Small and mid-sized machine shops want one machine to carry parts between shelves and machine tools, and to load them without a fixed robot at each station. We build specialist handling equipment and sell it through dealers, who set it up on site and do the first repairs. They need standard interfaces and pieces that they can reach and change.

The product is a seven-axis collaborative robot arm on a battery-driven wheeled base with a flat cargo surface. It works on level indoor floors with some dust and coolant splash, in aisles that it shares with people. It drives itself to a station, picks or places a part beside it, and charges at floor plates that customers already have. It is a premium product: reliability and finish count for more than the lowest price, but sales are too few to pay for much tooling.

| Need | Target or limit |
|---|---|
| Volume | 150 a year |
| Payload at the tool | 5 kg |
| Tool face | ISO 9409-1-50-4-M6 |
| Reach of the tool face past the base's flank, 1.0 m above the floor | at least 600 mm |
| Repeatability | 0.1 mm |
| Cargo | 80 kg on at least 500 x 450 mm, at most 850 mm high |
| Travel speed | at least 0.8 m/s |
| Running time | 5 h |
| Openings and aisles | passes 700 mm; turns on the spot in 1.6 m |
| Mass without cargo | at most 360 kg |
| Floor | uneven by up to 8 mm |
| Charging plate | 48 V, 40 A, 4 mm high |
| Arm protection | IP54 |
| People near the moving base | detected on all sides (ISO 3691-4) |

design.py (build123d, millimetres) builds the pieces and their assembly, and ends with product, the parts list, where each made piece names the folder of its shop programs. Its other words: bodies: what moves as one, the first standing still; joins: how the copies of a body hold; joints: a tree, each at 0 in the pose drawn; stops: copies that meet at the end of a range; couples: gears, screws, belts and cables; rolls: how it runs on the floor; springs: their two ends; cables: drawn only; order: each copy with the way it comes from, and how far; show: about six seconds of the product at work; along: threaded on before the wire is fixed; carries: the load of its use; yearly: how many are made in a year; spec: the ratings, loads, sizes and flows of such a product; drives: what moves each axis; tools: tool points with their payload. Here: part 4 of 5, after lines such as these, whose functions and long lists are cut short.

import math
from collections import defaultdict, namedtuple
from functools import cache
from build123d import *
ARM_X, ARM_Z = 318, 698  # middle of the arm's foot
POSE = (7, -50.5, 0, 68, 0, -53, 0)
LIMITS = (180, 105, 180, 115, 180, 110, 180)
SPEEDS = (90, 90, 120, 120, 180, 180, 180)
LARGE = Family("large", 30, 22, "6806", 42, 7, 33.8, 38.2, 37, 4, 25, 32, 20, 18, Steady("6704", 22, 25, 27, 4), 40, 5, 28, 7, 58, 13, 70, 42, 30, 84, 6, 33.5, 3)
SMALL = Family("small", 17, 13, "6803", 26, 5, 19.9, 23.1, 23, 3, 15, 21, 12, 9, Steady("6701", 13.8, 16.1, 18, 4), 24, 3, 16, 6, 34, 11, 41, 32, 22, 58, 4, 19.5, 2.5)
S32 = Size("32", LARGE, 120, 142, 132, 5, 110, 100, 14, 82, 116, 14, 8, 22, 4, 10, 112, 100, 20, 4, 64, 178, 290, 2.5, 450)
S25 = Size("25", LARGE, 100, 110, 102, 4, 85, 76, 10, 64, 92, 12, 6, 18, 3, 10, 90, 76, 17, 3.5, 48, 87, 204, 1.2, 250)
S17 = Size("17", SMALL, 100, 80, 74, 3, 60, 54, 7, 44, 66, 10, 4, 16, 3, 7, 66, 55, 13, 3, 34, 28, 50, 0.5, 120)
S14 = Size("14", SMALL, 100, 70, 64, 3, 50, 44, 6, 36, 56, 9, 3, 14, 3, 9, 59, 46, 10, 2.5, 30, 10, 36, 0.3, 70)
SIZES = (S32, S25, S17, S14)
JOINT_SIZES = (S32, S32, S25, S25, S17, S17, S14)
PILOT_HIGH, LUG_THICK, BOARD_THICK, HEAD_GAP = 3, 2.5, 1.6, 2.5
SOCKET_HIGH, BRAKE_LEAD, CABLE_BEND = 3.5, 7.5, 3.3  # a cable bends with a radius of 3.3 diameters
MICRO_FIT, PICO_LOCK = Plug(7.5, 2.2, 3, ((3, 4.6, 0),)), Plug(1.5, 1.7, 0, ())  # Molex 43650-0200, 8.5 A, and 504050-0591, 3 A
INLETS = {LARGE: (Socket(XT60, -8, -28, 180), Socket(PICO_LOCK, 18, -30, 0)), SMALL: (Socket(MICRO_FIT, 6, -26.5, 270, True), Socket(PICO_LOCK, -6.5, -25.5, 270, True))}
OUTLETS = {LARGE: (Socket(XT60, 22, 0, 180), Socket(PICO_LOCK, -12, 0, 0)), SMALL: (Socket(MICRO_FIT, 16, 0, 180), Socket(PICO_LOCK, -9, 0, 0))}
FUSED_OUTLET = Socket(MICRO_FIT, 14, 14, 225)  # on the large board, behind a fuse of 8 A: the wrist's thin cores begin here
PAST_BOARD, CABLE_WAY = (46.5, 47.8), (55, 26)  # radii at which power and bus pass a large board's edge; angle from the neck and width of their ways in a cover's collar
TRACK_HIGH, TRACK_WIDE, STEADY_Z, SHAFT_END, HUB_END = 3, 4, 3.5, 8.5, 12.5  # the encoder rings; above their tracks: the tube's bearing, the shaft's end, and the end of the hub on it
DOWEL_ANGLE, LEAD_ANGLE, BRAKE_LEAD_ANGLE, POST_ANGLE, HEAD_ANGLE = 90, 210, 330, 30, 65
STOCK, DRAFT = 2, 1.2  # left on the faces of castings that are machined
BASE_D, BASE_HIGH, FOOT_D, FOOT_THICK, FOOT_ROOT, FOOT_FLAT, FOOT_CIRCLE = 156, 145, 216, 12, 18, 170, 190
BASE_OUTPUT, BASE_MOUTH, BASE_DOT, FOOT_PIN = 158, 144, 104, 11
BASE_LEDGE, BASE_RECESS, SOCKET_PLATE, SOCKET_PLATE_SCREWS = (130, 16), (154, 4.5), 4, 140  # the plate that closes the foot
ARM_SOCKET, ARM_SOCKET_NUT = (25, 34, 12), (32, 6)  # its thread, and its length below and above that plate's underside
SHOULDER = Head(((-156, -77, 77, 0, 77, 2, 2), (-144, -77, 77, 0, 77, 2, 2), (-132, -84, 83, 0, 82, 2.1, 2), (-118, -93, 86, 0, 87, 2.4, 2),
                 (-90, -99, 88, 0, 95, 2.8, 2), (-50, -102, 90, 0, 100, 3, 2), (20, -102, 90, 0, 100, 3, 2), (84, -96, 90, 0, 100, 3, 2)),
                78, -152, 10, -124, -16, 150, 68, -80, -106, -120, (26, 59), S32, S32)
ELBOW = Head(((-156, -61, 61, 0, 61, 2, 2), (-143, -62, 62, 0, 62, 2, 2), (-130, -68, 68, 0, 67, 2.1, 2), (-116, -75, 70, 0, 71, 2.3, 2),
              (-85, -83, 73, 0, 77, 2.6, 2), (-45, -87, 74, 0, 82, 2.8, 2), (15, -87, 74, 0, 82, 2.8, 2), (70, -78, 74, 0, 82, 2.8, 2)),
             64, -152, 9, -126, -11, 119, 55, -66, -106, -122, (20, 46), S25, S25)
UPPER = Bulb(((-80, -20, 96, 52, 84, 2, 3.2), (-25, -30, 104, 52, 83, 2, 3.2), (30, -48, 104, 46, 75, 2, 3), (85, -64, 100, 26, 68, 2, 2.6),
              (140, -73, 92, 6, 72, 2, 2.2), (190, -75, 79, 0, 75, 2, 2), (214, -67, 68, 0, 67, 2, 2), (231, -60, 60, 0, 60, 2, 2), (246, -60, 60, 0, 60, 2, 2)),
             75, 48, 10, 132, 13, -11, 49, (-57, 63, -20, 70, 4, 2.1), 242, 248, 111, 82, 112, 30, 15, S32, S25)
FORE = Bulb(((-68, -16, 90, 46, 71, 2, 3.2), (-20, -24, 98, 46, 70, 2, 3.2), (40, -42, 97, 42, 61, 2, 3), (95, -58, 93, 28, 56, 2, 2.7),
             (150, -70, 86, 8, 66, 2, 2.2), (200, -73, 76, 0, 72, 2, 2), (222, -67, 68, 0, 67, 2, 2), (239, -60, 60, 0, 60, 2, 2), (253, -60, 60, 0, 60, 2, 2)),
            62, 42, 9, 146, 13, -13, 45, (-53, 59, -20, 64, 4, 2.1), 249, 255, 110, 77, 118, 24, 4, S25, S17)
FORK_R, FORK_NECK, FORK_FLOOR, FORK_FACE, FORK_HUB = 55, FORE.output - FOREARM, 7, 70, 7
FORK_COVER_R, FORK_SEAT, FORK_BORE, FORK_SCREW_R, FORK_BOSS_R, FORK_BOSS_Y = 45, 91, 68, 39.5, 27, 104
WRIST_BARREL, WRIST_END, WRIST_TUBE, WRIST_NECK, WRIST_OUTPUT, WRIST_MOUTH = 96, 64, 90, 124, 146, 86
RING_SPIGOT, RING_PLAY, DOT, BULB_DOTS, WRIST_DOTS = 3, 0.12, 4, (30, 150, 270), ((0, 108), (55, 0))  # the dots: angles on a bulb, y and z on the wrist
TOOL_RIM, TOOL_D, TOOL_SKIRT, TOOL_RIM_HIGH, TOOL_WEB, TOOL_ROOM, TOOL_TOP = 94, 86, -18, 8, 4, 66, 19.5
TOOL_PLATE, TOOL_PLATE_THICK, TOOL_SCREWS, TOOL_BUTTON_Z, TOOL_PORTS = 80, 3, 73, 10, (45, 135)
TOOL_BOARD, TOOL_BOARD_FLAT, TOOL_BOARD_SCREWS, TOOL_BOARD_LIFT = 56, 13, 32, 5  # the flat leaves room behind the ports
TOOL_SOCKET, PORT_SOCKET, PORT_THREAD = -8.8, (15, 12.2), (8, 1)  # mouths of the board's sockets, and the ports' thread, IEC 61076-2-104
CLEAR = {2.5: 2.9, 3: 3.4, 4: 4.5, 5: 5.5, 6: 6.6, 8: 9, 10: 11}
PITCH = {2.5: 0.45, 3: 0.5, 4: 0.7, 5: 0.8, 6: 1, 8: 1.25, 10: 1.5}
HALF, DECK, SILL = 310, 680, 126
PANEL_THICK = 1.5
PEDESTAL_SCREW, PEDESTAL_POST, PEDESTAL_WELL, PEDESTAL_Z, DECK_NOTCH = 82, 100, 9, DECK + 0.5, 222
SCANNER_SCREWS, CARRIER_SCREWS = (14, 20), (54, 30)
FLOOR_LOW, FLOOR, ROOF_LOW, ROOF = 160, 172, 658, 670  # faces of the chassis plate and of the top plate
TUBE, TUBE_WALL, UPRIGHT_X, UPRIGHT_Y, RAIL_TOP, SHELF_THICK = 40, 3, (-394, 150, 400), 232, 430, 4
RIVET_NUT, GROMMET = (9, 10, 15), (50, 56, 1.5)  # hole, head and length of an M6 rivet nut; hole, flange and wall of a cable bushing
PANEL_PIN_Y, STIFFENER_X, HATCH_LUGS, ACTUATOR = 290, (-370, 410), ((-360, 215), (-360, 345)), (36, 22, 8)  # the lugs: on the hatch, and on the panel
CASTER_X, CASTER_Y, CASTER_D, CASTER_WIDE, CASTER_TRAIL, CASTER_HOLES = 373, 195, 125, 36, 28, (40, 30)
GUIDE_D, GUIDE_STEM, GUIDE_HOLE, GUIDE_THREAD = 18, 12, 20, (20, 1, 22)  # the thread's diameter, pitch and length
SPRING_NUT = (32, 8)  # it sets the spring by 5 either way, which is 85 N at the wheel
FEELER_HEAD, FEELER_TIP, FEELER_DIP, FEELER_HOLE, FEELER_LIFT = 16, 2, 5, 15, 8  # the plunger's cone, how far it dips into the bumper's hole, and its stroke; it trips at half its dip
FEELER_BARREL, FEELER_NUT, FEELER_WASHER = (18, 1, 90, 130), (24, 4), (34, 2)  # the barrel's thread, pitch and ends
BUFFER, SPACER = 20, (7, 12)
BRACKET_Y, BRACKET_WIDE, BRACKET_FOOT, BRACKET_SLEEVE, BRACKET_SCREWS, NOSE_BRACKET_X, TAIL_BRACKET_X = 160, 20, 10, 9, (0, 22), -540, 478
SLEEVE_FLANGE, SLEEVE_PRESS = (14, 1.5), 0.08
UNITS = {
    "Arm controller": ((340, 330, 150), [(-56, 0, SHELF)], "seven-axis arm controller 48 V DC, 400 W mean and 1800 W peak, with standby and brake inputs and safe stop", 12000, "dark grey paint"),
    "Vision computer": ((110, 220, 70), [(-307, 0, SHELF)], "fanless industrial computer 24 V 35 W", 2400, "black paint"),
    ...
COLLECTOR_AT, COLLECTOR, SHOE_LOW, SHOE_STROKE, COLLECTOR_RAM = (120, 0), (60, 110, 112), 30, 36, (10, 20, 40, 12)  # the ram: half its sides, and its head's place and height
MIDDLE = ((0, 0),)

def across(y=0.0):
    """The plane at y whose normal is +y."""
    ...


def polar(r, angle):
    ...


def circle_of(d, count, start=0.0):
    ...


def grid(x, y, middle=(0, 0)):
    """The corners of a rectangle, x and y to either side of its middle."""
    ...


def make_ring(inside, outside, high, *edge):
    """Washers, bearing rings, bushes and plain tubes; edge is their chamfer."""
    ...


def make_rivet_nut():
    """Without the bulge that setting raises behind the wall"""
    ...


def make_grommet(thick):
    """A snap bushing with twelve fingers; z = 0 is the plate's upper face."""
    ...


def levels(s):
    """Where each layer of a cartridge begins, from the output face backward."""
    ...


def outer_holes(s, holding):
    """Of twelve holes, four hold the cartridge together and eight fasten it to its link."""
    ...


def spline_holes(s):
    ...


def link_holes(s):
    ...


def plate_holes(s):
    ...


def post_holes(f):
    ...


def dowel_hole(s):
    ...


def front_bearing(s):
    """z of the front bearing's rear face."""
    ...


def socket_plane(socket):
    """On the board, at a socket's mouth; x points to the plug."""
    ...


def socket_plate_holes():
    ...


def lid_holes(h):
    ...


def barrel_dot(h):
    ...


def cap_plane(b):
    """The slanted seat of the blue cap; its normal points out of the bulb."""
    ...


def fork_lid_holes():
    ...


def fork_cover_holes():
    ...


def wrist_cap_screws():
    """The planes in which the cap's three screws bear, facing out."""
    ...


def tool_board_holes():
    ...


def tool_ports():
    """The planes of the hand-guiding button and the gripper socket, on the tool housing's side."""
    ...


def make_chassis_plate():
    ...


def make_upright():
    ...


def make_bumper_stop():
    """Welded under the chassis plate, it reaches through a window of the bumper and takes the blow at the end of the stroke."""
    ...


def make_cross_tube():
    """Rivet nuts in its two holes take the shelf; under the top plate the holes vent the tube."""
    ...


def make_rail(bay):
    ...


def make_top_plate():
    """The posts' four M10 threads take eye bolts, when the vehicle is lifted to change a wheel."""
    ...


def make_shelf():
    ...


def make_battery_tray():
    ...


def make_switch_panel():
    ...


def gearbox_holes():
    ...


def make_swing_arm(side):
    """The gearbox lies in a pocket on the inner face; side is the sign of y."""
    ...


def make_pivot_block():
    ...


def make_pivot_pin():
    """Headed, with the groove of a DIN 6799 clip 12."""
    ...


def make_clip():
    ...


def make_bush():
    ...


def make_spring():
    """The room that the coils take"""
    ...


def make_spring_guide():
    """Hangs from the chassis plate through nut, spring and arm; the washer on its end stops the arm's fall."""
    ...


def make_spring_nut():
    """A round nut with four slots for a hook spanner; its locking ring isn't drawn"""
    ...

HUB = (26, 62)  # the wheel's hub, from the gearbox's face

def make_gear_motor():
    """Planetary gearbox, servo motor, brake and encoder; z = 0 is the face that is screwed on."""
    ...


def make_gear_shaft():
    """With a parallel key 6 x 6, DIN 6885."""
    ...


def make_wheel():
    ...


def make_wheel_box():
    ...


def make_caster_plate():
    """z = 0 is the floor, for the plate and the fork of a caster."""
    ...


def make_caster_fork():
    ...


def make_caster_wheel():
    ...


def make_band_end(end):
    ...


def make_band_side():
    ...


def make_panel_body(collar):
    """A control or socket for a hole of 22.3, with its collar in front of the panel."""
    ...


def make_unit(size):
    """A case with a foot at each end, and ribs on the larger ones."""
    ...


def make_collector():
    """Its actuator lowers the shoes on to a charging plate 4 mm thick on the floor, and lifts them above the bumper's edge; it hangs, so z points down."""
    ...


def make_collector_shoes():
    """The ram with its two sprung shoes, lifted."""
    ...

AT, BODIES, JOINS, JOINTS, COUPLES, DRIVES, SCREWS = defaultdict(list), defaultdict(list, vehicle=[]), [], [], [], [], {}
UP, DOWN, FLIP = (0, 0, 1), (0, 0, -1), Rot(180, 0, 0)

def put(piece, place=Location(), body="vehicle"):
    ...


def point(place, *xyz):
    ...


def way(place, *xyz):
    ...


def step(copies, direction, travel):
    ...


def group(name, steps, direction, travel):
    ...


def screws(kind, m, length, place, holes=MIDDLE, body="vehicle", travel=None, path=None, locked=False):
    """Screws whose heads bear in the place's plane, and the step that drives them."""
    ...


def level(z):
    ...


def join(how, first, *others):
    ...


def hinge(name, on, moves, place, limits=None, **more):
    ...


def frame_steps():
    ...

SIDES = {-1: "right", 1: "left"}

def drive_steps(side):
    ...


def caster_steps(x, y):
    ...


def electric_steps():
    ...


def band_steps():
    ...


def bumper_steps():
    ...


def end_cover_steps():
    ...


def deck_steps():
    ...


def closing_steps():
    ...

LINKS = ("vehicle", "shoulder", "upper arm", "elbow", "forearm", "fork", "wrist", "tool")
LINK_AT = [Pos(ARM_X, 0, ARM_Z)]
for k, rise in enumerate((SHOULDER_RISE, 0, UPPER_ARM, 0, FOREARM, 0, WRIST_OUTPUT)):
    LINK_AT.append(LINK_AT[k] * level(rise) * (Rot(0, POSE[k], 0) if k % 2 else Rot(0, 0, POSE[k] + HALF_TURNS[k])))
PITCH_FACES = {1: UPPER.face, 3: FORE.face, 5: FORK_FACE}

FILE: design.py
ROLL_FACES = {0: (BASE_OUTPUT, SHOULDER.neck), 2: (UPPER.output, ELBOW.neck), 4: (FORE.output, FORK_NECK), 6: (WRIST_OUTPUT, 0)}
HOUSING_LINK, OUTPUT_LINK = (0, 1, 2, 3, 4, 6, 6), (1, 2, 3, 4, 5, 5, 7)  # the wrist houses both J6 and J7
HOUSED = [LINK_AT[HOUSING_LINK[k]] * (across(PITCH_FACES[k]).location if k % 2 else level(ROLL_FACES[k][0])) * Rot(0, 0, 180 * (k > 4)) for k in range(7)]
MOVED = [LINK_AT[OUTPUT_LINK[k]] * (across(PITCH_FACES[k]).location if k % 2 else level(ROLL_FACES[k][1])) for k in range(7)]


def board_place(k):
    return HOUSED[k] * level(levels(JOINT_SIZES[k]).board) * FLIP


def cartridge_steps(k):
    """Builds joint k's cartridge aside, and screws it into its link."""
    s, at, out, name = JOINT_SIZES[k], HOUSED[k], MOVED[k], f"J{k + 1}"
    f, z, fixed, moved, spun = s.family, levels(s), LINKS[HOUSING_LINK[k]], LINKS[OUTPUT_LINK[k]], f"{name} rotor"
    front, rear, grip = way(at), way(at, 0, 0, -1), s.roller + s.rim + s.collar

    def own(piece, body=fixed):
        return put(f"{piece} {s.name}", out if body == moved else at, body)

    def shared(piece, height, body=fixed):
        return put(f"{piece} {f.name}", (out if body == moved else at) * level(height), body)

    def from_behind(height, holes):
        return at * level(height) * FLIP, [(x, -y) for x, y in holes], fixed

    housing, stator, plate, shaft, rotor = own("Motor housing"), own("Stator"), own("End plate"), own("Rotor shaft", spun), own("Rotor", spun)
    bearings = [[shared("Bearing outer ring", h), shared("Bearing inner ring", h, spun)] for h in (front_bearing(s), z.back + 2 - f.race_wide)]
    spring, seal = shared("Wave spring", front_bearing(s) + f.race_wide), shared("Shaft seal", front_bearing(s) + f.race_wide + 2)
    flex, cam, spline = own("Flexspline"), own("Wave generator", spun), own("Circular spline", moved)
    rollers, flange, tube = [own("Crossed roller outer ring"), own("Crossed roller inner ring", moved)], own("Output flange", moved), own("Cable tube", moved)
    dowel = put(f"Dowel {f.dowel}x{f.dowel * 3 + 1}", out * Pos(*dowel_hole(s)[0], -2 * f.dowel - 1), moved)
    brake = [put(f"Brake {s.name}", at * level(z.plate), fixed), put(f"Brake disc {s.name}", at * level(z.plate), spun)]
    bush = put(f"Lead bush {f.name}", at * Pos(*polar(f.lead_r, LEAD_ANGLE), z.plate), fixed)
    posts = [put(f"Standoff {f.name}", at * Pos(x, y, z.plate - LUG_THICK) * FLIP, fixed) for x, y in post_holes(f)]
    hub, tracks = shared("Encoder hub", z.tracks, spun), (shared("Motor encoder ring", z.tracks, spun), shared("Output encoder ring", z.tracks, moved))
    steady, inner_seal = [shared("Tube bearing outer ring", z.tracks + STEADY_Z, spun), shared("Tube bearing inner ring", z.tracks + STEADY_Z, moved)], shared("Inner seal", z.spline, moved)
    board, head = put(f"Driver board {f.name}", board_place(k), fixed), put(f"Encoder read head {f.name}", board_place(k) * Rot(0, 0, HEAD_ANGLE), fixed)
    join("glue", housing, stator, bearings[0][0])
    join("glue", shaft, rotor)
    join("glue", tube, tracks[1])
    join("glue", hub, tracks[0], steady[0])
    join("press", shaft, cam, brake[1], hub, bearings[0][1], bearings[1][1])
    join("press", housing, seal)  # the rubber's oversize isn't drawn
    join("press", plate, bush)
    join("press", flange, dowel, tube, inner_seal)
    join("solder", board, head)
    steps = [{"put": [housing]}, step(stator, rear, 50), step(spring, rear, 60),
             *group(f"{name} rotor", [{"put": [shaft]}, step(rotor, front, 70), step(bearings[0], front, 45), step(bearings[1], rear, 35)], rear, 110),
             step(plate, rear, 30), step(bush, rear, 15), screws("Cap", f.screw, f.plate + 5 if f is LARGE else 10, *from_behind(z.plate, plate_holes(s)), locked=True), step(seal, front, 40),
             step(brake, rear, 25), step(posts, rear, 25), step(hub, rear, 25), step(tracks[0], rear, 25),
             step(flex, front, 50), step(rollers, front, 45), screws("Cap", s.bolt, grip - 1, at * level(z.roller), outer_holes(s, True), fixed, locked=True),
             step(spline, front, 20), step(cam, front, 25),
             *group(f"{name} output", [{"put": [flange]}, step(inner_seal, rear, 15), step(tube, front, 130), step(dowel, front, 20)], front, 130),
             screws("Cap", s.bolt, {S32: 35, S25: 30}.get(s, 20), out * level(-s.bolt - 1), spline_holes(s), moved, locked=True), step(steady, rear, 20), step(tracks[1], rear, 15),
             *group(f"{name} board", [{"put": [board]}, step(head, front, 5)], rear, 15), screws("Cap", f.screw, 8, *from_behind(z.board - BOARD_THICK, post_holes(f)))]
    hinge(name, LINKS[k], LINKS[k + 1], at, [-LIMITS[k] - POSE[k], LIMITS[k] - POSE[k]])
    hinge(spun, fixed, spun, at)
    # The flexspline is fixed and the circular spline is the output, so the ratio is one more than the gear's.
    COUPLES.append({"follows": spun, "drive": name, "ratio": (s.ratio + 1) * (-1 if k == 5 else 1), "between": [cam, flex if k == 5 else spline], "unit": True})
    DRIVES.append({"joint": name, "by": [stator, rotor], "rated": s.rated, "peak": s.peak, "speed": SPEEDS[k], "brake": True})
    return [*group(f"{name} cartridge", steps, front, 150), screws("Cap", s.bolt, grip + 9, at * level(z.roller), outer_holes(s, False), fixed, 80, locked=True)]


def ring_step(k, seat):
    band = put(f"Joint ring J{k + 1}", HOUSED[k], LINKS[HOUSING_LINK[k]])
    join("glue", band, seat)  # with a weak retaining compound, so that it can be prised out ahead of the cartridge
    return step(band, way(HOUSED[k]), 35)


def link_screws(k, grip, travel=None):
    s = JOINT_SIZES[k]
    return screws("Cap", s.link_bolt, {8: 20, 6: 16, 4: 12, 3: 10}[s.link_bolt], MOVED[k] * level(grip), link_holes(s), LINKS[OUTPUT_LINK[k]], travel, locked=True)


def limb_steps(k, seat, h, b, head_name, bulb_name):
    """The head that a roll joint turns, the pitch joint in that head, and the paddle link on it."""
    near, far, at, on = LINKS[k + 1], LINKS[k + 2], LINK_AT[k + 1], LINK_AT[k + 2]
    head, bulb, barrel = put(head_name, at, near), put(bulb_name, on, far), put(f"{head_name} barrel", HOUSED[k + 1], near)
    cover, side, cap = put(f"{head_name} cover", at, near), put(f"{bulb_name} cover", on, far), put(f"{bulb_name} cap", on * cap_plane(b).location, far)
    plug = put(f"{head_name} plug", at, near)
    join("snap", head, cover)
    join("glue", head, plug)
    join("snap", bulb, side, cap)
    steps = [ring_step(k, seat), step(head, way(at), 20), link_screws(k, h.floor - STOCK, h.radius - h.neck + 20),
             {"put": [plug], "path": [way(at, 0, 0, 10 - h.radius), way(at, 0, -120, 0)]},
             {"put": [put(f"{head_name} lid", at, near)], "path": [way(at, 0, 1.2, 0), way(at, 0, 0, 22), way(at, 0, 130, 0)]}, screws("Cap", 3, 12, at * level(h.neck + h.floor + 4), lid_holes(h), near, 45),
             *cartridge_steps(k + 1), step(barrel, way(HOUSED[k + 1]), 75),
             screws("Set", DOT, 4, HOUSED[k + 1] * Pos(-h.above.out / 2 - 4, 0, barrel_dot(h)) * Rot(0, -90, 0), body=near, locked=True), ring_step(k + 1, barrel),
             step(bulb, way(HOUSED[k + 1]), 200), link_screws(k + 1, b.hub - STOCK)]
    return bulb, steps, [step(cover, way(at, 0, -1, 0), 40), step(side, way(on, 0, 1, 0), 30),
                         {"put": [cap], "path": [way(on * cap_plane(b).location, 0, 0, 22), way(on, 160, 0, 0)]}]


def foot_steps(base):
    """J1 is plugged to the foot's socket from below; the vehicle's cable is plugged to that from inside the body."""
    face = LINK_AT[0] * level(BASE_RECESS[1] - SOCKET_PLATE) * FLIP
    plate = [{"put": [put("Socket plate", face * level(-SOCKET_PLATE))]}, step(put("Arm socket", face), DOWN, 20),
             step(put("Arm socket nut", face * level(-SOCKET_PLATE - ARM_SOCKET_NUT[1])), UP, 15)]
    foot = [{"put": [base]}, *cartridge_steps(0), *group("socket plate", plate, DOWN, 25), screws("Flat", 4, 10, face, socket_plate_holes())]
    return [*group("foot", foot, UP, 45), screws("Cap", 8, 25, LINK_AT[0] * level(FOOT_THICK), circle_of(FOOT_CIRCLE, 8, 22.5))]


def arm_steps():
    base = put("Base", LINK_AT[0])
    foot = foot_steps(base)
    upper, first, first_covers = limb_steps(0, base, SHOULDER, UPPER, "Shoulder", "Upper arm")
    third = cartridge_steps(2)
    fore, second, second_covers = limb_steps(2, upper, ELBOW, FORE, "Elbow", "Forearm")
    fork, wrist, tool = LINK_AT[5:]
    casting = put("Wrist", wrist, "wrist")
    steps = [*foot, *first, *third, *second,
             *cartridge_steps(4), ring_step(4, fore), step(put("Fork", fork, "fork"), way(fork), 20), link_screws(4, FORK_FLOOR - STOCK),
             {"put": [put("Fork lid", fork, "fork")], "path": [way(fork, 0, -3, 0), way(fork, 0, 0, 45), way(fork, 0, -140, 0)]},
             screws("Cap", 3, 10, fork * level(FORK_NECK + FORK_FLOOR + 4), fork_lid_holes(), "fork", 50)]
    hand = [{"put": [casting]}, *cartridge_steps(5), ring_step(5, casting), *cartridge_steps(6), ring_step(6, casting),
            step(put("Tool housing", tool, "tool"), way(tool), 25), link_screws(6, TOOL_WEB)]
    hand += [step(put(name, tool * plane.location, "tool"), way(tool * plane.location), 15) for name, plane in zip(("Guiding button", "Gripper socket"), tool_ports())]
    hand += [step([put("Board spacer", tool * Pos(x, y, TOOL_WEB), "tool") for x, y in tool_board_holes()], way(tool), 25),
             step(put("Tool board", tool * level(TOOL_WEB + TOOL_BOARD_LIFT), "tool"), way(tool), 25),
             screws("Cap", 2.5, 10, tool * level(TOOL_WEB + TOOL_BOARD_LIFT + BOARD_THICK), tool_board_holes(), "tool", 25), step(put("Tool flange", tool, "tool"), way(tool), 10),
             screws("Button", 3, 8, tool * level(TOOL_TOP + TOOL_PLATE_THICK), circle_of(TOOL_SCREWS, 6, 30), "tool"),
             step(put("Wrist cap", wrist, "wrist"), way(wrist, 0, -1, 0), 120), *(screws("Button", 3, 8, wrist * plane.location, body="wrist", travel=20) for plane in wrist_cap_screws())]
    return steps + [*group("wrist", hand, way(fork, 0, -1, 0), 150), link_screws(5, FORK_HUB - STOCK), step(put("Fork cover", fork, "fork"), way(fork, 0, 1, 0), 20),
                    screws("Button", 3, 8, fork * across(FORK_SEAT + 2).location, fork_cover_holes(), "fork", 20), *first_covers, *second_covers]


# The frame is coated before its rivet nuts are set, and stands on trestles while pieces go in from below.
# Each cable is laid with the unit or link that it leaves, ahead of the covers; the order has no step for it
ORDER = [*frame_steps(), *drive_steps(-1), *drive_steps(1), *(s for at in grid(CASTER_X, CASTER_Y) for s in caster_steps(*at)),
         *band_steps(), *electric_steps(), *bumper_steps(), *end_cover_steps(), *deck_steps(), *arm_steps(), *closing_steps()]


# ================================================================ cables
CABLES = []
POWER, SIGNAL_CABLE, LEAD = "#d85a10 rubber", "grey rubber", "black rubber"


def cable(d, finish, corners):
    """Runs straight from corner to corner, each a body and a point, and bends round them."""
    points = [Vector(p) for _, p in corners]
    ways, radius = [(b - a).normalized() for a, b in zip(points, points[1:])], CABLE_BEND * d
    through = [(corners[0][0], points[0], ways[0])]
    for (body, _), at, before, after in zip(corners[1:], points[1:], ways, ways[1:]):
        angle = before.get_angle(after)
        if angle < 8:
            through.append((body, at, (before + after).normalized()))
            continue
        axis, count = Axis((0, 0, 0), before.cross(after)), math.ceil(angle / 31)
        spoke = before.cross(axis.direction) * radius
        centre = at - before * radius * math.tan(math.radians(angle / 2)) - spoke
        through += [(body, centre + spoke.rotate(axis, angle * k / count), before.rotate(axis, angle * k / count)) for k in range(count + 1)]
    through.append((corners[-1][0], points[-1], ways[-1]))
    through = [t for k, t in enumerate(through) if k == 0 or (t[1] - through[k - 1][1]).length > 0.5]
    CABLES.append({"d": d, "finish": finish, "through": [[body, [round(v, 2) for v in at], [round(v, 4) for v in heading]] for body, at, heading in through]})


def on(body, place, *points):
    return [(body, point(place, *p)) for p in points]


def in_link(k, *points):
    return on(LINKS[k], LINK_AT[k], *points)


def in_joint(k, *points):
    return on(LINKS[HOUSING_LINK[k]], HOUSED[k], *points)


# Three strands run from board to board: the two power cores, -1 and 1, and the bus, 0, which is five loose twisted cores: the CAN pair, standby, brake feed and their return.
# The XT60 leads are threaded with their plugs on; in the small joints one end's crimped contacts go through the tube first, and are then latched into their plug.
THICK_CORE, THIN_CORE, BUS, TOOL_BUS = 3.3, 1.6, 2.7, 2.5  # 4 mm2, 0.75 mm2, 5 x 0.25 mm2 and 4 x 0.25 mm2


def before_socket(k, socket, strand, out=0.0):
    """Where a strand lies, so far out of a socket of joint k's driver board; the board's y is the joint's -y."""
    plug, z = socket.plug, levels(JOINT_SIZES[k]).board
    x, y, _ = socket_plane(socket).from_local_coords((out, strand * plug.pitch / 2))
    return x, -y, z + plug.high if socket.behind else z - BOARD_THICK - plug.high


def inlet(k, strand):
    return before_socket(k, INLETS[JOINT_SIZES[k].family][strand == 0], strand)


def past_board(k, strand):
    """Where a strand that runs straight out of a large board's inlet has cleared the edge."""
    x, y, z = inlet(k, strand)
    return math.copysign(math.sqrt(PAST_BOARD[strand == 0] ** 2 - y ** 2), x), y, z


def spread(d):
    """Where a power core lies beside the bus, when it leaves a joint."""
    return (d + BUS) / 2 + 0.4


def through_joint(k, strand, d, turn=0):
    """From a driver board's outlet straight past its plug, and through the cable tube, with a twist to the output's x, or to a turn from it."""
    f, bend = JOINT_SIZES[k].family, CABLE_BEND * d
    socket = FUSED_OUTLET if f is LARGE and d == THIN_CORE else OUTLETS[f][strand == 0]
    far, beside, high = before_socket(k, socket, strand, socket.plug.long + bend)
    x, y, _ = way(HOUSED[k].inverse() * MOVED[k], 1, 0, 0)
    r, entering, leaving = math.hypot(far, beside), math.degrees(math.atan2(beside, far)), 90 * strand + (math.degrees(math.atan2(y, x)) + turn + 90) % 360 - 180
    turns = [(*polar(r + (abs(strand) * spread(d) - r) * n / 3, entering + (leaving - entering) * n / 3), (high + bend + 6) * (1 - n / 3) - 10 * n / 3) for n in range(4)]
    return in_joint(k, before_socket(k, socket, strand), (far, beside, high), *turns[:2]) + on(LINKS[OUTPUT_LINK[k]], HOUSED[k], *turns[2:])


def arm_cables(strand, large, small, finish):
    """From the foot's socket from board to board; the loops in foot, fork and tool housing give length for plugging and twisting."""
    mouths, beside, hand = [in_joint(k, inlet(k, strand)) for k in range(7)], strand * spread(large), -1 if strand else 1
    (_, y, z), x, wide, low = inlet(0, strand), 3.5 * hand + 2 * strand, 54 + 2 * strand, ARM_SOCKET[2] + 12
    loop = [(x, 0, ARM_SOCKET[2] + BASE_RECESS[1] - SOCKET_PLATE), (x, 0, low), (x, -wide, low), (hand * wide, -26 - 2 * strand, low), (hand * wide, y, BASE_OUTPUT + z)]
    cable(large, finish, in_link(0, *loop) + mouths[0])
    for k, h, b, d in ((0, SHOULDER, UPPER, large), (2, ELBOW, FORE, small)):
        (x, down, high), z = past_board(k + 1, strand), h.neck + h.floor + 12 - 3 * (strand == 0)
        rise = b.face + high + 2 * CABLE_BEND * large + 1
        cable(large, finish, through_joint(k, strand, large, -90) + in_link(k + 1, (0, -beside, z), (x, rise, z), (x, rise, -down), (x, b.face + high, -down)) + mouths[k + 1])
        (x, y, high), paddle = past_board(k + 2, strand) if k == 0 else inlet(k + 2, strand), b.face + 20 + 4 * (strand == 0)
        rise = [(strand * spread(d), paddle, 0), (x, paddle, b.output + high), *[(x, y, b.output + high)] * (k == 0)]
        cable(d, finish, through_joint(k + 1, strand, d) + in_link(k + 2, *rise) + mouths[k + 2])
    x, paddle, low = strand * spread(small), FORK_FACE + FORK_HUB + 4, FORK_NECK + FORK_FLOOR + 12
    rise = [(x, 0, low), (x, 50, low), (x, paddle - 3, -101), (x, paddle, -80), (x + 21, paddle, -51), (x, paddle, 0)]
    cable(small, finish, through_joint(4, strand, small) + in_link(5, *rise) + through_joint(5, strand, small)[::-1])
    (x, _, high), far = inlet(5, strand), 41
    cable(small, finish, mouths[5] + in_link(6, (-x, FORK_FACE + high, far), (-x, -far, far), (-x, -far, WRIST_OUTPUT + inlet(6, strand)[2])) + mouths[6])


def tool_cables():
    """The tool board takes only the bus and the standby supply; their loop lies inside the ring on the flange's back."""
    face, high = TOOL_WEB + TOOL_BOARD_LIFT + BOARD_THICK, TOOL_TOP - TOOL_BUS / 2 - 0.4
    loop = [(-2.6, 0, 2), (-2.6, 0, high), (17.5, -10.5, high), (17.5, 12, high), (0.6, 12, high - 2), (0.6, 0, face + PICO_LOCK.high + 0.5), (0, TOOL_SOCKET, face + PICO_LOCK.high)]
    cable(TOOL_BUS, SIGNAL_CABLE, through_joint(6, 0, TOOL_BUS) + in_link(7, *loop))
    for plane, side in zip(tool_ports(), (1, -1)):
        x, y = side * PORT_SOCKET[0], PORT_SOCKET[1]
        cable(2, LEAD, on("tool", LINK_AT[7] * plane.location, (-2.5, 0, -11)) + in_link(7, (x, y + 5.5, face + 2), (x, y, face + 2)))


def joint_leads(k):
    s = JOINT_SIZES[k]
    f, z = s.family, levels(s)
    motor, bend = polar(f.lead_r, LEAD_ANGLE), polar(f.brake / 2 + BRAKE_LEAD, BRAKE_LEAD_ANGLE)
    cable(f.lead_hole - 1, LEAD, in_joint(k, (*motor, z.stator - s.stack - s.winding), (*motor, z.board + SOCKET_HIGH)))
    cable(2, LEAD, in_joint(k, (*polar(f.brake / 2, BRAKE_LEAD_ANGLE), z.plate - 6), (*bend, z.plate - 6), (*bend, z.board + SOCKET_HIGH)))


arm_cables(1, THICK_CORE, THIN_CORE, POWER)
arm_cables(-1, THICK_CORE, THIN_CORE, LEAD)
arm_cables(0, BUS, BUS, SIGNAL_CABLE)
tool_cables()
for k in range(7):
    joint_leads(k)


def harness(d, finish, *points, last="vehicle"):
    cable(d, finish, [("vehicle", p) for p in points[:-2]] + [(last, p) for p in points[-2:]])


harness(7, POWER, (-40, -80, 220), (-40, -10, 220), (-90, -10, 220), (-90, -60, 220), (-90, -60, 110), (-30, -60, 110), last="right swing arm")  # right amplifier to motor and brake
harness(4, SIGNAL_CABLE, (-55, -110, 210), (-70, -110, 210), (-70, -50, 210), (-70, -50, 90), (-30, -50, 90), last="right swing arm")  # right amplifier to motor encoder
harness(7, POWER, (-40, 80, 220), (-40, 10, 220), (-90, 10, 220), (-90, 60, 220), (-90, 60, 110), (-30, 60, 110), last="left swing arm")  # left amplifier to motor and brake
harness(4, SIGNAL_CABLE, (-55, 110, 210), (-70, 110, 210), (-70, 50, 210), (-70, 50, 90), (-30, 50, 90), last="left swing arm")  # left amplifier to motor encoder
harness(4, SIGNAL_CABLE, (284, -60, 455), (284, -4, 455), (284, -4, 330), (-76, -4, 330), (-76, -34, 330), (-76, -34, 100), (-27, -34, 100), last="right swing arm")  # safety controller to the right encoder's safe output
harness(4, SIGNAL_CABLE, (274, -60, 470), (274, -16, 470), (274, -16, 325), (-72, -16, 325), (-72, 40, 325), (-72, 40, 100), (-27, 40, 100), last="left swing arm")  # safety controller to the left encoder's safe output
harness(9, POWER, (-86, -40, 250), (-20, -40, 250), (-20, -40, 212))  # battery to main fuse
harness(9, POWER, (30, -30, 212), (30, -30, 260), (-80, -30, 260), (-80, 40, 260), (-80, 40, 150), (-470, 40, 150), (-470, -70, 150), (-470, -70, 242), (-470, -210, 242))  # main fuse to isolator
harness(9, POWER, (-460, -210, 242), (-460, -70, 242), (-460, -70, 150), (210, -70, 150), (210, 20, 150), (210, 20, 280), (210, -60, 280), (210, -60, 242))  # isolator to first contactor
harness(9, POWER, (252, -50, 220), (298, -50, 220))  # first to second contactor
harness(8, POWER, (330, -72, 220), (330, -170, 220), (210, -170, 220), (210, -110, 220), (75, -110, 220))  # second contactor to right wheel amplifier
harness(8, POWER, (60, -80, 210), (60, 80, 210))  # right to left wheel amplifier
harness(8, POWER, (340, -55, 242), (340, -55, 300), (300, -180, 300), (300, -180, 206))  # second contactor to arm fuse
harness(8, POWER, (260, -180, 206), (260, -180, 370), (190, 0, 370), (190, 0, 500), (114, 0, 500))  # arm fuse to arm controller
harness(4, POWER, (215, -45, 242), (215, -45, 270), (150, -165, 270), (150, -165, 206))  # first contactor, battery side, to standby fuse
harness(4, POWER, (120, -165, 206), (120, -165, 350), (205, -12, 350), (205, -12, 530), (114, -12, 530))  # standby fuse to arm controller
harness(4, POWER, (114, -170, 206), (114, -170, 250), (35, -180, 250), (35, -180, 222))  # standby fuse to brake relay
harness(4, POWER, (5, -175, 222), (5, -175, 355), (194, 16, 355), (194, 16, 545), (114, 16, 545))  # brake relay to arm controller: brake feed
harness(4, SIGNAL_CABLE, (292, -60, 485), (292, -14, 485), (292, -14, 360), (20, -190, 360), (20, -190, 222))  # safety controller to brake relay: both coils and their check-back
harness(8, POWER, (352, -50, 190), (380, -50, 190), (380, -110, 190), (350, -110, 190))  # second contactor to braking resistor
harness(6, POWER, (220, -30, 242), (220, -30, 270), (220, 40, 270), (220, 40, 230), (260, 40, 230), (260, 170, 230), (260, 170, 206))  # first contactor, battery side, to converter fuse
harness(5, POWER, (300, 170, 206), (300, 170, 240), (300, 120, 240), (360, 120, 240), (360, 120, 222))  # converter fuse to converter
harness(14, LEAD, (114, 0, 570), (ARM_X, 0, 570), (ARM_X, 0, ARM_Z + BASE_RECESS[1] - SOCKET_PLATE - ARM_SOCKET[1]))  # arm controller to arm socket: power, standby, brake feed and bus
harness(9, LEAD, (-86, -20, 250), (-20, -20, 250), (-20, -80, 250), (100, -80, 250), (100, -20, 250), (100, -20, 196))  # battery to return bar
harness(8, LEAD, (100, -40, 196), (100, -40, 230), (100, -110, 230), (160, -110, 230), (160, -110, 290), (60, -110, 290), (60, -110, 232))  # return bar to right wheel amplifier
harness(8, LEAD, (120, -20, 196), (120, -20, 260), (120, 110, 260), (60, 110, 260), (60, 110, 232))  # return bar to left wheel amplifier
harness(8, LEAD, (160, -20, 196), (160, -20, 250), (350, -20, 250), (350, -20, 370), (430, -20, 370), (430, -20, 500), (114, -20, 500))  # return bar to arm controller
harness(8, LEAD, (160, -40, 196), (160, -40, 230), (160, -110, 230), (220, -110, 230), (220, -110, 202))  # return bar to braking resistor
harness(5, LEAD, (140, -20, 196), (140, -20, 240), (140, 70, 240), (360, 70, 240), (360, 70, 222))  # return bar to converter
harness(8, LEAD, (140, -40, 196), (140, -40, 250), (140, 30, 250), (200, 30, 250), (200, 30, 120), (150, 30, 120))  # return bar to charging collector
harness(6, LEAD, (120, -40, 196), (120, -40, 240), (120, -90, 240), (-80, -90, 240), (-80, -50, 240), (-80, -50, 150), (-450, -50, 150), (-450, -50, 222), (-450, -150, 222), (-462, -185, 202), (-462, -210, 202))  # return bar to charging socket
harness(8, POWER, (150, 10, 120), (200, 10, 120), (200, 10, 280), (200, 100, 280), (200, 100, 220), (167, 100, 220))  # charging collector to charge contactor
harness(6, POWER, (-474, -210, 202), (-474, -185, 202), (-510, -140, 202), (-510, 10, 202), (-485, 10, 202))  # charging socket to socket diode
harness(6, POWER, (-435, 10, 206), (-435, 10, 235), (-435, -125, 235), (-435, -125, 206))  # socket diode to socket fuse
harness(6, POWER, (-479, -125, 206), (-479, -125, 236), (-477, -210, 236))  # socket fuse to the isolator's battery side
harness(8, POWER, (140, 110, 242), (140, 110, 270), (80, 110, 270), (80, 170, 270), (150, 170, 270), (150, 170, 206))  # charge contactor to charge fuse
harness(8, POWER, (120, 170, 206), (120, 170, 300), (235, 170, 300), (235, -60, 300), (235, -60, 242))  # charge fuse to first contactor, battery side
harness(4, SIGNAL_CABLE, (240, 50, 460), (240, 14, 460), (205, 14, 460), (205, 14, 100), (150, 14, 100))  # vehicle controller to the collector's actuator and its dock sensor
harness(4, SIGNAL_CABLE, (280, 50, 470), (280, 10, 470), (280, 10, 420), (200, 10, 420), (200, 10, 290), (200, 120, 290), (200, 120, 200), (167, 120, 200))  # vehicle controller to charge contactor coil
harness(4, SIGNAL_CABLE, (-86, -30, 240), (-20, -30, 240), (-20, 0, 240), (-20, 0, 200), (200, 0, 200), (200, 0, 460), (320, 0, 460), (320, 50, 460))  # battery management to vehicle controller
harness(5, LEAD, (220, 100, 222), (220, 100, 250), (260, 100, 250), (260, -10, 250), (200, -10, 250), (200, -10, 470), (160, -10, 470), (160, 70, 470), (216, 70, 470))  # converter to vehicle controller
harness(5, LEAD, (220, 80, 222), (220, 80, 280), (220, -10, 280), (220, -10, 410), (270, -10, 410), (270, -10, 510), (190, -10, 510), (190, -70, 510), (190, -70, 470), (216, -70, 470))  # converter to safety controller
harness(5, LEAD, (215, 90, 200), (180, 90, 200), (180, 90, 240), (180, 260, 240), (180, 260, 430), (-260, 260, 430), (-260, 260, 470), (-260, 110, 470))  # converter to vision computer
harness(5, LEAD, (240, 125, 222), (240, 125, 262), (30, 125, 262), (30, 125, 232))  # converter to left amplifier: logic and brake
harness(5, LEAD, (20, 80, 220), (20, -80, 220))  # left to right amplifier: logic and brake
harness(4, SIGNAL_CABLE, (250, -60, 460), (250, -40, 460), (190, -40, 460), (190, -10, 460), (190, -10, 220), (190, 40, 220), (230, 40, 220), (230, -18, 220))  # safety controller to first contactor coil
harness(4, SIGNAL_CABLE, (270, -60, 460), (270, -30, 460), (430, -30, 460), (430, -30, 370), (360, -30, 370), (360, -30, 220), (360, 0, 220), (320, 0, 220), (320, -18, 220))  # safety controller to second contactor coil
harness(4, SIGNAL_CABLE, (216, -150, 490), (114, -150, 490))  # safety controller to arm controller
harness(4, SIGNAL_CABLE, (350, -60, 470), (350, 50, 470))  # safety controller to vehicle controller
harness(5, SIGNAL_CABLE, (216, 150, 480), (114, 150, 480))  # vehicle controller to arm controller
harness(5, SIGNAL_CABLE, (216, 170, 470), (130, 170, 470), (130, 170, 590), (-240, 170, 590), (-240, 170, 480), (-290, 170, 480), (-290, 110, 480))  # vehicle controller to vision computer
harness(4, SIGNAL_CABLE, (-300, 0, 504), (-300, 0, 680))  # vision computer to camera
harness(4, SIGNAL_CABLE, (216, 110, 460), (190, 110, 460), (190, 260, 460), (190, 260, 250), (190, 100, 250), (100, 100, 250), (100, 100, 200), (75, 100, 200))  # vehicle controller to left amplifier: bus
harness(4, SIGNAL_CABLE, (10, 80, 220), (10, -80, 220))  # left to right amplifier: bus
harness(4, SIGNAL_CABLE, (216, -110, 460), (180, -110, 460), (180, -260, 460), (180, -260, 200), (180, -140, 200), (75, -140, 200))  # safety controller to right amplifier: torque off
harness(4, SIGNAL_CABLE, (0, -80, 220), (0, 80, 220))  # right to left amplifier: torque off
harness(5, SIGNAL_CABLE, (216, -130, 450), (180, -130, 450), (180, -180, 450), (-370, -180, 450), (-370, 0, 450), (-574, 0, 450), (-574, 0, 172))  # safety controller to front scanner
harness(5, SIGNAL_CABLE, (366, -80, 470), (420, -80, 470), (420, 0, 470), (516, 0, 470), (516, 0, 172))  # safety controller to rear scanner
harness(4, SIGNAL_CABLE, (366, -100, 490), (450, -100, 490), (450, -160, 490), (450, -160, 635))  # safety controller to right stop button
harness(3, LEAD, (220, 80, 494), (220, 80, 650), (220, -220, 650), (240, -220, 650), (240, -220, 670))  # vehicle controller to right antenna
harness(3, LEAD, (360, 80, 494), (360, 80, 650), (360, -190, 650), (310, -190, 650), (310, -190, 670))  # vehicle controller to right sounder
harness(3, LEAD, (260, 50, 450), (260, 0, 450), (280, 0, 450), (280, 0, 420), (280, -200, 420), (280, -200, 380), (280, -290, 380), (260, -290, 380), (260, -290, 350), (273, -290, 350))  # vehicle controller to right fan
harness(3, SIGNAL_CABLE, (240, -64, 509), (240, -64, 600), (-442, -64, 600), (-442, -64, 142), (-500, -30, 142), (-500, 0, 142), (-500, 0, 130))  # safety controller to front bumper switch
harness(3, SIGNAL_CABLE, (240, -150, 509), (240, -150, 600), (-468, -150, 600), (-468, -150, 282), (-468, -210, 282))  # safety controller to reset button
harness(3, SIGNAL_CABLE, (255, -155, 509), (255, -155, 610), (-424, -155, 610), (-424, -155, 210), (-468, -190, 210), (-468, -210, 210))  # safety controller to the charging socket's pilot contacts
harness(3, SIGNAL_CABLE, (216, -160, 450), (205, -160, 450), (205, -290, 450), (205, -290, 198))  # safety controller to right panel switch
harness(3, SIGNAL_CABLE, (366, -120, 450), (380, -120, 450), (380, 4, 450), (444, 4, 450), (444, 4, 142), (475, 0, 142), (475, 0, 130))  # safety controller to rear bumper switch
harness(2.5, LEAD, (230, 180, 450), (230, 190, 450), (-370, 190, 450), (-370, 10, 450), (-420, 10, 450), (-420, 10, 390), (-420, -210, 390), (-420, -210, 300), (-420, -270, 300), (-420, -270, 200), (-570, -270, 200), (-589.2, -268.4, 198.6), (-596, -280.5, 200.5))  # vehicle controller to front right corner lamp
harness(2.5, LEAD, (366, 100, 460), (380, 100, 460), (380, -10, 460), (440, -10, 460), (440, -10, 410), (440, -270, 410), (520, -270, 410), (539.4, -271.1, 407.4), (544.3, -284.3, 406.7))  # vehicle controller to rear right corner lamp
harness(4, SIGNAL_CABLE, (366, -140, 490), (380, -140, 490), (380, -140, 610), (380, 160, 610), (450, 160, 610), (450, 160, 635))  # safety controller to left stop button
harness(3, LEAD, (220, 160, 494), (220, 160, 510), (240, 160, 510), (240, 220, 510), (240, 220, 670))  # vehicle controller to left antenna
harness(3, LEAD, (360, 160, 494), (360, 160, 510), (310, 160, 510), (310, 190, 510), (310, 190, 670))  # vehicle controller to left sounder
harness(3, LEAD, (300, 50, 450), (300, 40, 450), (380, 40, 450), (380, 190, 450), (260, 190, 450), (260, 290, 450), (260, 290, 350), (273, 290, 350))  # vehicle controller to left fan
harness(3, SIGNAL_CABLE, (226, -60, 455), (226, -28, 455), (212, 4, 455), (212, 4, 390), (214, 30, 300), (214, 30, 142), (200, -240, 142), (135, -244, 142), (135, -274, 142), (135, -274, 130))  # safety controller to right bumper switch
harness(3, SIGNAL_CABLE, (242, -60, 450), (242, -28, 450), (214, -2, 450), (214, -2, 390), (210, 26, 300), (210, 26, 142), (200, 240, 142), (135, 244, 142), (135, 274, 142), (135, 274, 130))  # safety controller to left bumper switch
harness(3, SIGNAL_CABLE, (228, -100, 509), (228, -100, 550), (228, 290, 550), (228, 290, 198))  # safety controller to left panel switch
harness(6, SIGNAL_CABLE, (255, -90, 509), (255, -90, 605), (255, 130, 605), (-468, 130, 605), (-468, 130, 202), (-468, 210, 202))  # safety controller to pendant socket
harness(4, SIGNAL_CABLE, (265, -90, 509), (265, -90, 605), (265, 145, 605), (-468, 145, 605), (-468, 145, 242), (-468, 210, 242))  # safety controller to wheel release
harness(3, SIGNAL_CABLE, (275, -90, 509), (275, -90, 605), (275, 160, 605), (-468, 160, 605), (-468, 160, 282), (-468, 210, 282))  # safety controller to arm release
harness(2.5, LEAD, (250, 180, 450), (250, 200, 450), (-420, 200, 450), (-420, 200, 300), (-420, 270, 300), (-420, 270, 200), (-570, 270, 200), (-589.2, 268.4, 198.6), (-596, 280.5, 200.5))  # vehicle controller to front left corner lamp
harness(2.5, LEAD, (366, 140, 460), (430, 140, 460), (430, 140, 410), (430, 270, 410), (520, 270, 410), (539.4, 271.1, 407.4), (544.3, 284.3, 406.7))  # vehicle controller to rear left corner lamp
harness(3, LEAD, (270, 180, 470), (270, 190, 470), (270, 190, 490), (180, 190, 490), (180, 190, 460), (-370, 190, 460), (-370, 10, 460), (-570, 10, 460), (-570, 10, 210), (-600, 0, 210), (-624.9, 0, 213.5), (-645.1, 0, 219))  # vehicle controller to light strip
for side in SIDES:  # the hatches' lanyards
    (x, low), (_, high), y = *HATCH_LUGS, side * (HALF - PANEL_THICK - 11.5)
    harness(1.5, "steel", (x, y, low - 2), (x, y, low + 14), (x + 70, y, low + 14), (x + 70, y, high - 20), (x, y, high - 20), (x, y, high + 3))

# ================================================================ what each piece is
WHITE, NAVY, BLUE, BLACK, GREY = "#f4f4f6 paint", "#14163a paint", "#141480 paint", "#161616 paint", "dark grey paint"
A356, AL, S235, DC01 = "aluminium A356", "aluminium 6061-T6", "mild steel S235", "steel DC01"
MADE = {
    **dict.fromkeys(("Chassis plate", "Top plate", "Upright", "Cross tube", "Long rail", "Short rail", "Battery tray", "Wheel box", "Bumper stop"), (S235, GREY)),
    **dict.fromkeys(("Shelf", "Scanner carrier", "Fan plate", "Switch panel", "Switch bracket", "Pedestal core", "Socket plate", "Bumper spacer", "Magnet spacer"), (S235, "zinc steel")),
    **dict.fromkeys(("Pivot pin", "Spring guide"), ("steel C45", "zinc steel")), "Wheel spring": ("spring steel", "blackened steel"),
    **dict.fromkeys(("Swing arm left", "Swing arm right", "Pivot block", "Deck bar", "Cargo plate", "Post"), (AL, "aluminium")),
    **dict.fromkeys(("Bumper front", "Bumper rear", "Bumper left", "Bumper right"), (DC01, NAVY)), **dict.fromkeys(("Band front", "Band rear", "Band side"), (DC01, BLACK)),
    **dict.fromkeys(("Deck", "Side panel", "Hatch", "Hatch frame", "Panel rest", "Panel stiffener", "Hatch lug"), (DC01, WHITE)), "Filter mat": ("foam", "black plastic"),
    "Nose": ("ABS", "#f4f4f6 plastic"), "Tail": ("ABS", "#f4f4f6 plastic"), "Skirt": ("ABS", "#14163a plastic"), "Pedestal half": ("ABS", "#14163a plastic"),
    **dict.fromkeys(("Nose bracket", "Tail bracket"), ("ABS", "white plastic")), **dict.fromkeys(("Tail tab left", "Tail tab right"), ("PA12", "white plastic")),
    "Light strip": ("acrylic", "#1040f0 plastic"),
    **dict.fromkeys((f"Corner light {end} {side}" for end in ("front", "rear") for side in SIDES.values()), ("resin", "#10c8f8 plastic")),
    **dict.fromkeys(("Base", "Shoulder", "Upper arm", "Elbow", "Forearm", "Fork", "Wrist"), (A356, WHITE)), **dict.fromkeys(("Shoulder barrel", "Elbow barrel"), (AL, WHITE)),
    **dict.fromkeys(("Shoulder cover", "Elbow cover", "Shoulder lid", "Elbow lid", "Shoulder plug", "Elbow plug", "Upper arm cover", "Forearm cover", "Fork lid", "Fork cover"), ("PA12", WHITE)),
    **dict.fromkeys(("Upper arm cap", "Forearm cap", "Wrist cap"), ("PA12", BLUE)), **dict.fromkeys((f"Joint ring J{k + 1}" for k in range(7)), (AL, BLUE)),
    "Tool housing": (AL, "nickel"), "Tool flange": ("stainless steel 303", "stainless steel"),
    **dict.fromkeys(("Driver board large", "Driver board small", "Tool board", "Light board"), ("FR4", "green plastic")),
    **dict.fromkeys(("Encoder hub large", "Encoder hub small"), ("stainless steel 303", "stainless steel")),
    **{f"{piece} {s.name}": kind for s in SIZES for piece, kind in (("Motor housing", (AL, "aluminium")), ("End plate", (AL, "aluminium")), ("Rotor shaft", ("alloy steel 42CrMo4", "steel")),
                                                                    ("Output flange", ("aluminium 7075-T6", "aluminium")), ("Cable tube", (AL, "aluminium")))},
}


def bought(name, grams=None, finish=None, material=None, threads=None):
    return {key: value for key, value in (("bought", name), ("grams", grams), ("finish", finish), ("material", material), ("threads", threads)) if value}


def tapped(m, holes, z0, z1, male=False, pitch=None):
    return [{"male": male, "d": m, "pitch": pitch or PITCH[m], "from": [x, y, z0], "to": [x, y, z1]} for x, y in holes]


def joint_parts(s, grams):
    z, gear = levels(s), f"strain wave gear size {s.name}, {s.ratio}:1, hollow shaft"
    roller, motor, brake = f"crossed roller bearing {s.flex + 3} x {s.out} x {s.roller}, sealed, with ground registers for the gear", f"frameless servo motor {s.stator} x {s.stack}, 48 V {s.watts} W", f"spring brake {s.holding} N m, 48 V 6 W"
    parts = (("Flexspline", gear, "steel"), ("Circular spline", gear, "steel"), ("Wave generator", gear, "steel"), ("Crossed roller outer ring", roller, "steel"), ("Crossed roller inner ring", roller, "steel"),
             ("Stator", motor, "copper"), ("Rotor", motor, "blackened steel"), ("Brake", brake, "zinc steel"), ("Brake disc", brake, "blackened steel"))
    return {f"{piece} {s.name}": bought(name, g, finish, "steel", tapped(s.bolt, spline_holes(s), z.roller, z.rim + 1) if "inner" in piece else None) for (piece, name, finish), g in zip(parts, grams)}

def family_parts(f):
    high = f.brake_long + 7
    return {**{f"Bearing {race} ring {f.name}": bought(f"thin ball bearing {f.bearing}-2RS, {f.shaft} x {f.race_out} x {f.race_wide}", grams, "steel", "steel") if f is LARGE else bought(f"BEARING {f.bearing}")
               for race, grams in (("outer", 16), ("inner", 10))},
            f"Wave spring {f.name}": bought(f"wave spring for bearing {f.bearing}, 2.5 free and 1 fitted", f.race_out / 40, "blackened steel", "spring steel"),
            f"Shaft seal {f.name}": bought(f"radial shaft seal {f.shaft} x {f.seal_out} x {f.seal_wide}", 2, "black rubber", "rubber NBR"),
            f"Inner seal {f.name}": bought(f"radial shaft seal {f.nose} x {f.nose_seal} x {f.seal_wide}", 2, "black rubber", "rubber NBR"),
            **{f"Tube bearing {race} ring {f.name}": bought(f"thin ball bearing {f.steady.bearing}-ZZ, {f.tube} x {f.steady.race_out} x {f.steady.race_wide}", round(share * f.tube, 1), "steel", "steel")
               for race, share in (("outer", 0.16), ("inner", 0.09))},
            f"Standoff {f.name}": bought(f"hexagon standoff M{f.screw} x {high}, male and female", 2, "brass", "brass", tapped(f.screw, MIDDLE, 0, -7, True) + tapped(f.screw, MIDDLE, high, high - 8)),
            f"Lead bush {f.name}": bought(f"cable bush {f.lead_hole - 1} x {f.lead_hole}", 0.2, "black rubber", "silicone"),
            f"Motor encoder ring {f.name}": bought(f"magnetic encoder ring {f.motor_ring} mm, 17 bit", round(f.motor_ring * 0.2), "black plastic", "steel"),
            f"Output encoder ring {f.name}": bought(f"absolute magnetic encoder ring {f.output_ring} mm, 19 bit", round(f.output_ring * 0.3), "black plastic", "steel"),
            f"Encoder read head {f.name}": bought(f"two-track encoder read head for {f.motor_ring} mm, SPI, 3.3 V", 0.3, "black plastic")}


GEAR_MOTOR, CASTER, STOP = "servo gear motor 48 V 400 W, 34 N m at the output of its planetary wheel gearbox 30:1 for 3000 N radial, with two-output safety encoder and spring brake", "swivel caster 125 x 36, polyurethane, 250 kg", "emergency stop button 22 mm, two break contacts 24 V"
COLLECTOR_UNIT = f"charging collector 48 V 40 A, two sprung contacts on a self-locking actuator 24 V 100 N, stroke {SHOE_STROKE}, with a switch that stops it when both contacts are pressed by 2"
PANEL_THREAD, PORT_THREADS = tapped(22, MIDDLE, 0, -14, True, 1), tapped(PORT_THREAD[0], MIDDLE, 0, -10, True, PORT_THREAD[1])
BOUGHT = {
    **{name: bought(norm) for name, norm in SCREWS.items()}, **{f"Dowel {size}": bought(f"ISO2338 {size}") for size in ("3x10", "5x16", "6x24")},
    **joint_parts(S32, (245, 440, 380, 720, 690, 720, 380, 170, 33)), **joint_parts(S25, (135, 180, 170, 400, 340, 380, 155, 170, 33)),
    **joint_parts(S17, (75, 65, 50, 190, 160, 160, 55, 43, 9)), **joint_parts(S14, (60, 40, 28, 140, 100, 82, 28, 43, 9)), **family_parts(LARGE), **family_parts(SMALL),
    **{name: bought(what, grams, finish) for name, (_, _, what, grams, finish) in UNITS.items()},
    "Gear motor": bought(GEAR_MOTOR, 4600, "black paint", "steel", tapped(6, gearbox_holes(), 0, -12)), "Gear motor shaft": bought(GEAR_MOTOR, 180, "steel", "steel", tapped(6, MIDDLE, HUB[1] - 1, HUB[1] - 18)),
    "Drive wheel": bought("drive wheel 200 x 50, polyurethane on cast iron, bore 20 with keyway", 4200, "black rubber", "cast iron"),
    "Caster plate": bought(CASTER, 490, "zinc steel", "steel"), "Caster fork": bought(CASTER, 450, "zinc steel", "steel"), "Caster wheel": bought(CASTER, 1150, "#d08a20 plastic", "steel"),
    "Pivot bush": bought("flanged bronze bush 16 x 20 x 12", 14, "bronze", "bronze"), "Pivot clip": bought("DIN6799 12"), "Stop washer": bought("washer 6.6 x 30 x 3", 16, "zinc steel", "steel"),
    "Battery": bought("lithium iron phosphate battery 48 V 60 Ah with management, protection and thermistor", 33000, "#2a4a8a paint", "steel"),
    "Charging collector": bought(COLLECTOR_UNIT, 1100, "black plastic"), "Charging shoes": bought(COLLECTOR_UNIT, 400, "copper"),
    "Reset button": bought("lit push button 22 mm, 24 V", 30, "#1040f0 plastic", threads=PANEL_THREAD), "Pendant socket": bought("pendant socket 22 mm, 24 V, with bridging plug", 60, "black plastic", threads=PANEL_THREAD),
    "Wheel release": bought("key switch 22 mm, 24 V 3 A", 50, "black plastic", threads=PANEL_THREAD), "Arm release": bought("hold-to-run push button 22 mm, two channels 24 V", 30, "#e8c21a plastic", threads=PANEL_THREAD),
    "Panel actuator": bought("coded magnet for a safety switch", 15, "#c0281e plastic"),
    "Charging socket": bought("charging socket 48 V 20 A, 22 mm, with two pilot contacts that the plug opens", 60, "black plastic", threads=PANEL_THREAD), "Isolator": bought("battery isolator switch 48 V 100 A, 22 mm", 120, "#c0281e plastic", threads=PANEL_THREAD),
    "Stop button": bought(STOP, 50, "light grey plastic", threads=PANEL_THREAD), "Stop button head": bought(STOP, 10, "#c01414 plastic"),
    "Panel nut": bought("ring nut M22 x 1", 4, "black plastic", threads=tapped(22, MIDDLE, 0, 5, pitch=1)),
    "Laser scanner": bought("safety laser scanner 24 V 6 W", 400, "black plastic", threads=tapped(4, grid(*SCANNER_SCREWS), FLOOR, FLOOR - 8)),
    "Camera": bought("industrial camera with lens, 24 V 3 W", 160, "black plastic", threads=tapped(4, grid(0, 20), 0, 8)),
    "Antenna": bought("dome antenna, M12 stud", 70, "light grey plastic", threads=tapped(12, MIDDLE, 0, -10, True, 1.75)),
    "Signal unit": bought("signal sounder 24 V 1 W, M12 stud", 40, "light grey plastic", threads=tapped(12, MIDDLE, 0, -10, True, 1.75)), "Antenna nut": bought("ISO4035 M12"),
    "Fan": bought("fan 120 x 25, 24 V 4 W", 160, "black plastic"), "Switch washer": bought(f"washer {FEELER_BARREL[0] + 0.5} x {FEELER_WASHER[0]} x {FEELER_WASHER[1]}", 10, "zinc steel", "steel"),
    "Bumper switch": bought(f"safety plunger switch M18 x 1, 24 V, two break contacts, trips at {FEELER_DIP / 2} of its stroke of {FEELER_LIFT}", 80, "nickel", "brass",
                            tapped(FEELER_BARREL[0], MIDDLE, *FEELER_BARREL[2:], True, FEELER_BARREL[1])),
    "Switch nut": bought("thin nut M18 x 1", 8, "nickel", "brass", tapped(FEELER_BARREL[0], MIDDLE, 0, FEELER_NUT[1], pitch=FEELER_BARREL[1])),
    "Spring nut": bought("self-locking slotted nut M20 x 1", 26, "zinc steel", "steel", tapped(GUIDE_THREAD[0], MIDDLE, 0, SPRING_NUT[1], pitch=GUIDE_THREAD[1])),
    "Bumper buffer": bought("rubber mount 20 x 20, 40 Shore A, M6 stud and thread", 20, "black rubber", "rubber NR", tapped(6, MIDDLE, 0, 10, True) + tapped(6, MIDDLE, -BUFFER, 8 - BUFFER)),
    "Diamond pin": bought("diamond locating pin 6 x 24, hardened", 4, "steel", "steel"),
    "Rivet nut": bought("countersunk rivet nut M6, for walls of 1.5 to 4", 4, "zinc steel", "steel", tapped(6, MIDDLE, -6, -RIVET_NUT[2])), "Fan washer": bought("ISO7089 M4"),
    **{f"{name} grommet": {**bought(f"snap bushing {GROMMET[0]} for a plate of {thick}", 5, "black plastic", "PA6"), "flexible": True} for name, thick in (("Chassis", FLOOR - FLOOR_LOW), ("Shelf", SHELF_THICK))},
    "Pot magnet": bought("pot magnet 32 x 8, countersunk", 42, "nickel", "steel"), "Hatch magnet": bought("MAGNET 10x1.5"), "Corner lamp": bought("LED module 24 V 0.5 W, cyan", 3, "white plastic"),
    "Bracket sleeve": bought(f"flanged threaded insert M6 x {BRACKET_SLEEVE} x {BRACKET_FOOT}, knurled", 4, "zinc steel", "steel", tapped(6, MIDDLE, 0, BRACKET_FOOT + SLEEVE_FLANGE[1])),
    "Pedestal standoff": bought(f"hexagon standoff M4 x {PEDESTAL_POST}, male and female", 28, "zinc steel", "steel", tapped(4, MIDDLE, 0, -6, True) + tapped(4, MIDDLE, PEDESTAL_POST, PEDESTAL_POST - 8)),
    "Arm socket": bought("round connector M25, 48 V 45 A with standby, brake and bus contacts", 90, "nickel", "brass", tapped(ARM_SOCKET[0], MIDDLE, 0, -ARM_SOCKET[2], True, 1.5)),
    "Arm socket nut": bought("lock nut M25 x 1.5", 18, "nickel", "brass", tapped(ARM_SOCKET[0], MIDDLE, 0, ARM_SOCKET_NUT[1], pitch=1.5)),
    "Guiding button": bought("push button M8 x 1, 24 V", 5, "#a01414 plastic", threads=PORT_THREADS),
    "Gripper socket": bought("socket M8 x 1, four poles, 24 V 2 A", 6, "nickel", "brass", PORT_THREADS), "Board spacer": bought("spacer 2.7 x 5 x 5", 0.2, "white plastic", "PA6"),
}


def copies(name, piece):
    return [place * piece for place in AT[name]]


if __name__ == "__main__":
    assembly = Compound(children=[
        *copies("Chassis plate", make_chassis_plate()),  # Chassis plate
        *copies("Top plate", make_top_plate()),  # Top plate
        *copies("Battery tray", make_battery_tray()),  # Battery tray
        *copies("Wheel box", make_wheel_box()),  # Wheel box
        *copies("Bumper stop", make_bumper_stop()),  # Bumper stop
        *copies("Upright", make_upright()),  # Upright
        *copies("Cross tube", make_cross_tube()),  # Cross tube
        *copies("Long rail", make_rail(0)),  # Long rail
        *copies("Short rail", make_rail(1)),  # Short rail
        *copies("Rivet nut", make_rivet_nut()),  # Rivet nut
        *copies("Chassis grommet", make_grommet(FLOOR - FLOOR_LOW)),  # Chassis grommet
        *copies("Swing arm right", make_swing_arm(-1)),  # Swing arm right
        *copies("Pivot block", make_pivot_block()),  # Pivot block
        *copies("Pivot bush", make_bush()),  # Pivot bush
        *copies("Gear motor", make_gear_motor()),  # Gear motor
        *copies("Gear motor shaft", make_gear_shaft()),  # Gear motor shaft
        *copies("Drive wheel", make_wheel()),  # Drive wheel
        *copies("Stop washer", make_ring(CLEAR[6], 30, 3)),  # Stop washer
        *copies("Pivot pin", make_pivot_pin()),  # Pivot pin
        *copies("Pivot clip", make_clip()),  # Pivot clip
        *copies("Spring guide", make_spring_guide()),  # Spring guide
        *copies("Spring nut", make_spring_nut()),  # Spring nut
        *copies("Wheel spring", make_spring()),  # Wheel spring
        *copies("Swing arm left", make_swing_arm(1)),  # Swing arm left
        *copies("Caster plate", make_caster_plate()),  # Caster plate
        *copies("Caster fork", make_caster_fork()),  # Caster fork
        *copies("Caster wheel", make_caster_wheel()),  # Caster wheel
        *copies("Band front", make_band_end("front")),  # Band front
        *copies("Band rear", make_band_end("rear")),  # Band rear
        *copies("Band side", make_band_side()),  # Band side
        *copies("Wheel amplifier", make_unit(UNITS["Wheel amplifier"][0])),  # Wheel amplifier
        *copies("Contactor", make_unit(UNITS["Contactor"][0])),  # Contactor
        *copies("Converter", make_unit(UNITS["Converter"][0])),  # Converter
        *copies("Main fuse", make_unit(UNITS["Main fuse"][0])),  # Main fuse
        *copies("Charge fuse", make_unit(UNITS["Charge fuse"][0])),  # Charge fuse
        *copies("Converter fuse", make_unit(UNITS["Converter fuse"][0])),  # Converter fuse
        *copies("Arm fuse", make_unit(UNITS["Arm fuse"][0])),  # Arm fuse
        *copies("Standby fuse", make_unit(UNITS["Standby fuse"][0])),  # Standby fuse
        *copies("Brake relay", make_unit(UNITS["Brake relay"][0])),  # Brake relay
        *copies("Socket fuse", make_unit(UNITS["Socket fuse"][0])),  # Socket fuse
        *copies("Socket diode", make_unit(UNITS["Socket diode"][0])),  # Socket diode
        *copies("Panel switch", make_unit(UNITS["Panel switch"][0])),  # Panel switch
        *copies("Return bar", make_unit(UNITS["Return bar"][0])),  # Return bar
        *copies("Brake resistor", make_unit(UNITS["Brake resistor"][0])),  # Brake resistor
        *copies("Charging collector", make_collector()),  # Charging collector
        *copies("Charging shoes", make_collector_shoes()),  # Charging shoes
        *copies("Shelf", make_shelf()),  # Shelf
        *copies("Shelf grommet", make_grommet(SHELF_THICK)),  # Shelf grommet
        *copies("Arm controller", make_unit(UNITS["Arm controller"][0])),  # Arm controller
        *copies("Vision computer", make_unit(UNITS["Vision computer"][0])),  # Vision computer
        *copies("Vehicle controller", make_unit(UNITS["Vehicle controller"][0])),  # Vehicle controller
        *copies("Safety controller", make_unit(UNITS["Safety controller"][0])),  # Safety controller
        *copies("Switch panel", make_switch_panel()),  # Switch panel
        *copies("Charging socket", make_panel_body(6)),  # Charging socket
